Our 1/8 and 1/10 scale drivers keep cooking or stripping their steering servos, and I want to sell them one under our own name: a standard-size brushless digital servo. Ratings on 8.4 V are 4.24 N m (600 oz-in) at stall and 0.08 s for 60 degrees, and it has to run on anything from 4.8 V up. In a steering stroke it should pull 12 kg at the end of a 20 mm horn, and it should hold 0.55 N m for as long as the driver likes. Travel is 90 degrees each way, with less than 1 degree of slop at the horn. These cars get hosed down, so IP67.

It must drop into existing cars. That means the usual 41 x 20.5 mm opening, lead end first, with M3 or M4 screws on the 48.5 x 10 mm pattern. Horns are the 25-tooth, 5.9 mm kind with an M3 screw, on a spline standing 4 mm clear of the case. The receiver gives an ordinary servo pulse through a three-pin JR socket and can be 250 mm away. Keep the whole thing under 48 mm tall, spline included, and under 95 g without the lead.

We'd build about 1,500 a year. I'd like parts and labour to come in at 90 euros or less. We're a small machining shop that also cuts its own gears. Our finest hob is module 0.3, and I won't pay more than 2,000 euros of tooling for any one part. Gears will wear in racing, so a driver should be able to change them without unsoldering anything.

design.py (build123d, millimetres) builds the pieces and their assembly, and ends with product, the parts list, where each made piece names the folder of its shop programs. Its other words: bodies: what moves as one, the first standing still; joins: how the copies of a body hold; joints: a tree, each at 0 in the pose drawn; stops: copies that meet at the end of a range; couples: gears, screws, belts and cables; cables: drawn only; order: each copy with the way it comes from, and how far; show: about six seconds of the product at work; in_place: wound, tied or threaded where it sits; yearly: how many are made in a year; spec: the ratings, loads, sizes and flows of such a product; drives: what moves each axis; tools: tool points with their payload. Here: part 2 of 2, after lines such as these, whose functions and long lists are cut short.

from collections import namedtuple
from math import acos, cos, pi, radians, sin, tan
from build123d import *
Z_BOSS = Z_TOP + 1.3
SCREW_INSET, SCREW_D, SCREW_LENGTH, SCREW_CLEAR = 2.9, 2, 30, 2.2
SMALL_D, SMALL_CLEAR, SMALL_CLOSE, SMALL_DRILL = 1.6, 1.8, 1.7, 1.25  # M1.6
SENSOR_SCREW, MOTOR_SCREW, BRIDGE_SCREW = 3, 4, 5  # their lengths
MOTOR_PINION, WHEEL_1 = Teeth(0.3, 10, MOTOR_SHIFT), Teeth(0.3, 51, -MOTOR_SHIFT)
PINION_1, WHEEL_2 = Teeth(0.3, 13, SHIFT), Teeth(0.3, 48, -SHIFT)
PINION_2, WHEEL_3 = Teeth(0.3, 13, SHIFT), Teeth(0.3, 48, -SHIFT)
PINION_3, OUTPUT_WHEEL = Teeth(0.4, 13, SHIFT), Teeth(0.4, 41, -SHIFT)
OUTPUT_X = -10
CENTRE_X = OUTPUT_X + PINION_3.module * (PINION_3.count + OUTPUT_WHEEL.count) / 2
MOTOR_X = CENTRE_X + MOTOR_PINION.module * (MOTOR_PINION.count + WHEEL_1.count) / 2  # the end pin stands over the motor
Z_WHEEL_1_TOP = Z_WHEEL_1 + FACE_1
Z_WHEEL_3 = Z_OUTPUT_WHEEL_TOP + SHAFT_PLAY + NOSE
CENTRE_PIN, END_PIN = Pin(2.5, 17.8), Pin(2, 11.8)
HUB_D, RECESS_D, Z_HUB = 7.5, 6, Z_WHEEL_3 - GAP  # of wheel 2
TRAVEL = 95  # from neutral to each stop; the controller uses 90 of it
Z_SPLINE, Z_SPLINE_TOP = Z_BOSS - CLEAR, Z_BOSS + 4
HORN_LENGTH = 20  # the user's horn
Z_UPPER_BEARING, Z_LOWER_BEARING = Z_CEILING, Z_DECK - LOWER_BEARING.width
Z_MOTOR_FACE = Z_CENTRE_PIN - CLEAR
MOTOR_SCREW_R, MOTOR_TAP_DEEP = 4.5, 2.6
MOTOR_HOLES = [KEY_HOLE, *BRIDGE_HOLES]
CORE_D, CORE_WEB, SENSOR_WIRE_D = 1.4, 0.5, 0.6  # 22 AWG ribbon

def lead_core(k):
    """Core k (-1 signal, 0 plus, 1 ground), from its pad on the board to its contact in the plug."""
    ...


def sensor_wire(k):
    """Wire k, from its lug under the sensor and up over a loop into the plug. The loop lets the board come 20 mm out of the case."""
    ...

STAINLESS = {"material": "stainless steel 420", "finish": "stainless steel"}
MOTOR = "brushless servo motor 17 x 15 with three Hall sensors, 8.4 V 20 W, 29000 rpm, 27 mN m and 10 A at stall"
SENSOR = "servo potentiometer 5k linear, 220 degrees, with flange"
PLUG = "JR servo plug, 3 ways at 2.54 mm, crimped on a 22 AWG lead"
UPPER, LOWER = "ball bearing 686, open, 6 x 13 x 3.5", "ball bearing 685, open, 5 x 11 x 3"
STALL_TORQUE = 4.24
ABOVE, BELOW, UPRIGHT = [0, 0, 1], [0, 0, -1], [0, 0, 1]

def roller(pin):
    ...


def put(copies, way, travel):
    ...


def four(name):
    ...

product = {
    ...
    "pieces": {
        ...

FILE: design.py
        "Motor pinion": {"folder": "motor_pinion", **STAINLESS},
        "Sensor coupling": {"folder": "sensor_coupling", "material": "acetal (POM)", "finish": "white plastic"},
        "Lead grommet": {"folder": "lead_grommet", "material": "rubber NBR", "finish": "black rubber"},
        "Insulating pad": {"folder": "insulating_pad", "material": "silicone", "finish": "grey rubber"},
        "Board": {"folder": "board", "material": "FR4", "finish": "green plastic"},
        "Motor": {"bought": MOTOR, "material": "steel", "finish": "nickel", "grams": 13,
                  "threads": [{"male": False, "d": SMALL_D, "pitch": 0.35, "from": [x, y, 0], "to": [x, y, -MOTOR_TAP_DEEP]} for x, y in MOTOR_HOLES]},
        "Motor rotor": {"bought": MOTOR, "material": "steel", "finish": "steel", "grams": 4},
        "Potentiometer": {"bought": SENSOR, "material": "PBT-GF30", "finish": "dark green plastic", "grams": 0.8},
        "Potentiometer shaft": {"bought": SENSOR, "material": "brass", "finish": "brass", "grams": 0.4},
        "Upper bearing outer ring": {"bought": UPPER, "material": "bearing steel", "finish": "steel", "grams": 1.5},
        "Upper bearing inner ring": {"bought": UPPER, "material": "bearing steel", "finish": "steel", "grams": 0.4},
        "Lower bearing outer ring": {"bought": LOWER, "material": "bearing steel", "finish": "steel", "grams": 0.9},
        "Lower bearing inner ring": {"bought": LOWER, "material": "bearing steel", "finish": "steel", "grams": 0.3},
        "Centre pin": roller(CENTRE_PIN),
        "End pin": roller(END_PIN),
        "Sensor socket": {"bought": "JST SH socket BM03B-SRSS-TB, 3 ways", "material": "PA6", "finish": "white plastic"},
        "Sensor plug": {"bought": "JST SH plug SHR-03V-S, 3 ways, crimped on 30 AWG wires", "material": "PA6", "finish": "white plastic"},
        "Shaft O-ring": {"bought": "ORING 6x1", "material": "rubber NBR"},
        "Screw O-ring": {"bought": "ORING 2x0.6", "material": "rubber NBR"},
        "Case O-ring": {"bought": "O-ring 33.5 x 0.7, NBR 70", "material": "rubber NBR", "finish": "black rubber"},
        "Case screw": {"bought": "long pan head servo case screw M2 x 30, cross recess, stainless A2", "material": "stainless steel A2", "finish": "blackened steel",
                       "threads": [{"male": True, "d": SCREW_D, "pitch": 0.4, "from": [0, 0, 0], "to": [0, 0, -SCREW_LENGTH]}]},
        "Motor screw": {"bought": f"ISO7045 M{SMALL_D}x{MOTOR_SCREW}"},
        "Bridge screw": {"bought": f"ISO7045 M{SMALL_D}x{BRIDGE_SCREW}"},
        "Sensor screw": {"bought": f"ISO7045 M{SMALL_D}x{SENSOR_SCREW}"},
        "Plug housing": {"bought": PLUG, "material": "PA6", "finish": "black plastic"},
        "Plug sleeve": {"bought": PLUG, "material": "PA6", "finish": "black plastic"},
        "Plug contact": {"bought": PLUG, "material": "phosphor bronze", "finish": "gold", "grams": 0.06},
        "Twist tie": {"bought": "twist tie, PVC over wire", "material": "PVC", "finish": "black plastic"},
    },
    "bodies": {
        "case": ["Middle case-1"],
        "output": ["Output gear-1", "Upper bearing inner ring-1", "Lower bearing inner ring-1", "Sensor coupling-1", "Potentiometer shaft-1"],
        "third gear": ["Third wheel-1", "Third pinion-1"],
        "second gear": ["Second wheel-1", "Second pinion-1"],
        "first gear": ["First wheel-1", "First pinion-1"],
        "rotor": ["Motor rotor-1", "Motor pinion-1"],
    },
    # Thread lock on all nine screws, grease on gears and O-rings, paste round the motor and lacquer on the board are not drawn
    "joins": [
        ["First wheel-1", "First pinion-1", "press"],
        ["Second wheel-1", "Second pinion-1", "press"],
        ["Third wheel-1", "Third pinion-1", "press"],
        ["Motor pinion-1", "Motor rotor-1", "glue"],  # retaining compound; the shaft's flat carries the torque
        ["Sensor coupling-1", "Potentiometer shaft-1", "press"],  # on its crush ribs; those of the tongue bear in the output shaft's open slot
        ["Centre pin-1", "Middle case-1", "press"],
        ["End pin-1", "Pin bridge-1", "press"],
        ["Upper bearing inner ring-1", "Output gear-1", "press"],  # both inner rings are push fits, js5, that part by hand to change the gears
        ["Lower bearing inner ring-1", "Output gear-1", "press"],
        ["Upper bearing outer ring-1", "Top case-1", "press"],
        ["Lower bearing outer ring-1", "Middle case-1", "press"],
        ["Board-1", "Motor-1", "solder"],
        ["Sensor socket-1", "Board-1", "solder"],
        ["Sensor plug-1", "Sensor socket-1", "press"],  # a friction fit that parts by hand
        ["Lead grommet-1", "Middle case-1", "snap"],
        ["Insulating pad-1", "Bottom cover-1", "glue"],  # self-adhesive
    ],
    "joints": [
        {"name": "output", "type": "hinge", "on": "case", "moves": "output", "at": [OUTPUT_X, 0, Z_UPPER_BEARING + 1.5], "axis": UPRIGHT, "range": [-TRAVEL, TRAVEL]},
        {"name": "third gear", "type": "hinge", "on": "case", "moves": "third gear", "at": [CENTRE_X, 0, Z_WHEEL_3], "axis": UPRIGHT},
        {"name": "second gear", "type": "hinge", "on": "case", "moves": "second gear", "at": [MOTOR_X, 0, Z_HUB], "axis": UPRIGHT},
        {"name": "first gear", "type": "hinge", "on": "case", "moves": "first gear", "at": [CENTRE_X, 0, Z_WHEEL_1_TOP], "axis": UPRIGHT},
        {"name": "rotor", "type": "hinge", "on": "case", "moves": "rotor", "at": [MOTOR_X, 0, Z_MOTOR_FACE], "axis": UPRIGHT},
    ],
    "stops": [{"joint": "output", "at": end, "between": ["Output gear-1", "Middle case-1"]} for end in (-TRAVEL, TRAVEL)],
    "couples": [
        {"follows": "third gear", "drive": "output", "ratio": -OUTPUT_WHEEL.count / PINION_3.count, "between": ["Third pinion-1", "Output gear-1"]},
        {"follows": "second gear", "drive": "third gear", "ratio": -WHEEL_3.count / PINION_2.count, "between": ["Second pinion-1", "Third wheel-1"]},
        {"follows": "first gear", "drive": "second gear", "ratio": -WHEEL_2.count / PINION_1.count, "between": ["First pinion-1", "Second wheel-1"]},
        {"follows": "rotor", "drive": "first gear", "ratio": -WHEEL_1.count / MOTOR_PINION.count, "between": ["Motor pinion-1", "First wheel-1"]},
    ],
    # Stall: 9.4 A through lead, half bridges and winding give 25 mN m; x 219 x 0.77 = 4.24 N m. No load: 29000 rpm / 219 = 132 rpm.
    # "rated" is what the motor's heat allows without a break: 1.2 A, 3.3 mN m. More is for steering strokes of seconds, which the controller times.
    "drives": [{"joint": "output", "by": ["Motor-1", "Motor rotor-1"], "rated": 0.55, "peak": STALL_TORQUE, "speed": 750, "brake": False}],
    # The pull at the end of the user's horn in a steering stroke, 2.4 N m; 2.8 kg can be held for good. In the stroke both bearings take 0.7 of their static rating, at stall 1.3.
    "tools": [{"on": "Output gear-1", "at": [OUTPUT_X, -HORN_LENGTH, Z_SPLINE_TOP], "payload_kg": 12}],
    # Rails: VBAT, 4.8 to 8.4 V and 9.4 A at stall, from the receiver through the plug and the lead's plus and ground cores to J1;
    #        +3V3, 30 mA, from the regulator U1, for the controller U2, the amplifier U6, the potentiometer and the Hall sensors.
    # Motor: three half bridges Q1 to Q6 on VBAT, each with a gate driver (U3 to U5) on a complementary pair of timer 1; its three phase pins are soldered into J2.
    # Current: shunt R1 and amplifier U6 give 0.1 V an ampere to the converter and a comparator of U2, which shuts the bridges at 12 A.
    # Hall sensors: five pins of the motor in J4, to inputs of U2. Potentiometer: three wires and a plug in J3, its wiper to an analogue input of U2.
    # Command: a pulse of 500 to 2500 us on the lead's signal core, to a timer of U2. Thermistor: R6, in the paste under the motor's end cap.
    # There is no brake, fan, fuse or stop button: the servo stops when its supply is cut.
    # Position loop, end points and the timed limits on current and heat are firmware of U2, which is not part of this design
    "cables": [
        *[{"d": CORE_D, "finish": "black plastic", "through": lead_core(k)} for k in (-1, 0, 1)],
        *[{"d": SENSOR_WIRE_D, "finish": f"{colour} plastic", "through": sensor_wire(k)} for k, colour in enumerate(("red", "white", "black"), -1)],
    ],
    "order": [
        put(["Middle case-1"], ABOVE, 0),
        put(["Lower bearing outer ring-1", "Lower bearing inner ring-1"], ABOVE, 10),
        put(["Centre pin-1"], ABOVE, 10),
        {"group": "motor", "steps": [{"put": ["Motor-1", "Motor rotor-1"]}, put(["Motor pinion-1"], ABOVE, 5)]},
        put(["@motor"], BELOW, 23),
        put(["Motor screw-1"], ABOVE, 10),
        {"group": "first gear", "steps": [{"put": ["First wheel-1"]}, put(["First pinion-1"], ABOVE, 3)]},
        put(["@first gear"], ABOVE, 17),
        {"group": "bridge", "steps": [{"put": ["Pin bridge-1"]}, put(["End pin-1"], ABOVE, 4)]},
        put(["@bridge"], ABOVE, 17),
        put(["Bridge screw-1", "Bridge screw-2"], ABOVE, 10),
        put(["Output gear-1"], ABOVE, 20),
        {"group": "second gear", "steps": [{"put": ["Second wheel-1"]}, put(["Second pinion-1"], ABOVE, 5)]},
        put(["@second gear"], ABOVE, 21),
        {"group": "third gear", "steps": [{"put": ["Third pinion-1"]}, put(["Third wheel-1"], ABOVE, 5)]},
        put(["@third gear"], ABOVE, 19),
        put(["Case O-ring-1"], ABOVE, 21),
        {"group": "top", "steps": [{"put": ["Top case-1"]}, put(["Shaft O-ring-1"], BELOW, 16), put(["Upper bearing outer ring-1", "Upper bearing inner ring-1"], BELOW, 15)]},
        put(["@top"], ABOVE, 22),
        put(["Sensor coupling-1"], BELOW, 17),
        put(["Potentiometer-1", "Potentiometer shaft-1"], BELOW, 15),
        put(["Sensor screw-1", "Sensor screw-2"], BELOW, 17),
        put(["Lead grommet-1"], [-1, 0, 0], 5),
        # Beside the case, the lead is drawn through the grommet and soldered to the board, and the sensor is plugged in; the motor's pins are soldered last
        {"group": "board", "steps": [{"put": ["Board-1"]}, put(["Sensor socket-1"], ABOVE, 3), put(["Sensor plug-1"], ABOVE, 5)]},
        put(["@board"], BELOW, 12),
        {"group": "cover", "steps": [{"put": ["Bottom cover-1"]}, put(["Insulating pad-1"], ABOVE, 6), put(["Case O-ring-2"], ABOVE, 3)]},
        put(["@cover"], BELOW, 6),
        put(four("Screw O-ring"), BELOW, 4),
        put(four("Case screw"), BELOW, 33),
        put(["Plug housing-1", "Plug sleeve-1", "Plug contact-1", "Plug contact-2", "Plug contact-3"], ABOVE, 10),  # it comes on the lead, which is threaded before the board goes in
        {"put": ["Twist tie-1"], "in_place": "tied"},
    ],
    "show": [
        {"move": {"output": 90}, "seconds": 1},
        {"move": {"output": -90}, "seconds": 1.6},
        {"move": {"output": 30}, "seconds": 1},
        {"move": {"output": -30}, "seconds": 0.8},
        {"move": {"output": 60}, "seconds": 0.8},
        {"move": {"output": 0}, "seconds": 0.8},
    ],
    "spec": {
        "grams": 80,
        "volts": 8.4,
        "ip": 67,
        "mates": [["Output gear-1", "M3"]],
        "loads": [{"joint": "output", "newton_metres": STALL_TORQUE},
                  {"on": "Output gear-1", "newtons": 1000 * STALL_TORQUE / HORN_LENGTH, "way": [1, 0, 0], "at": [OUTPUT_X, 0, (Z_BOSS + Z_SPLINE_TOP) / 2]}],
    },
}
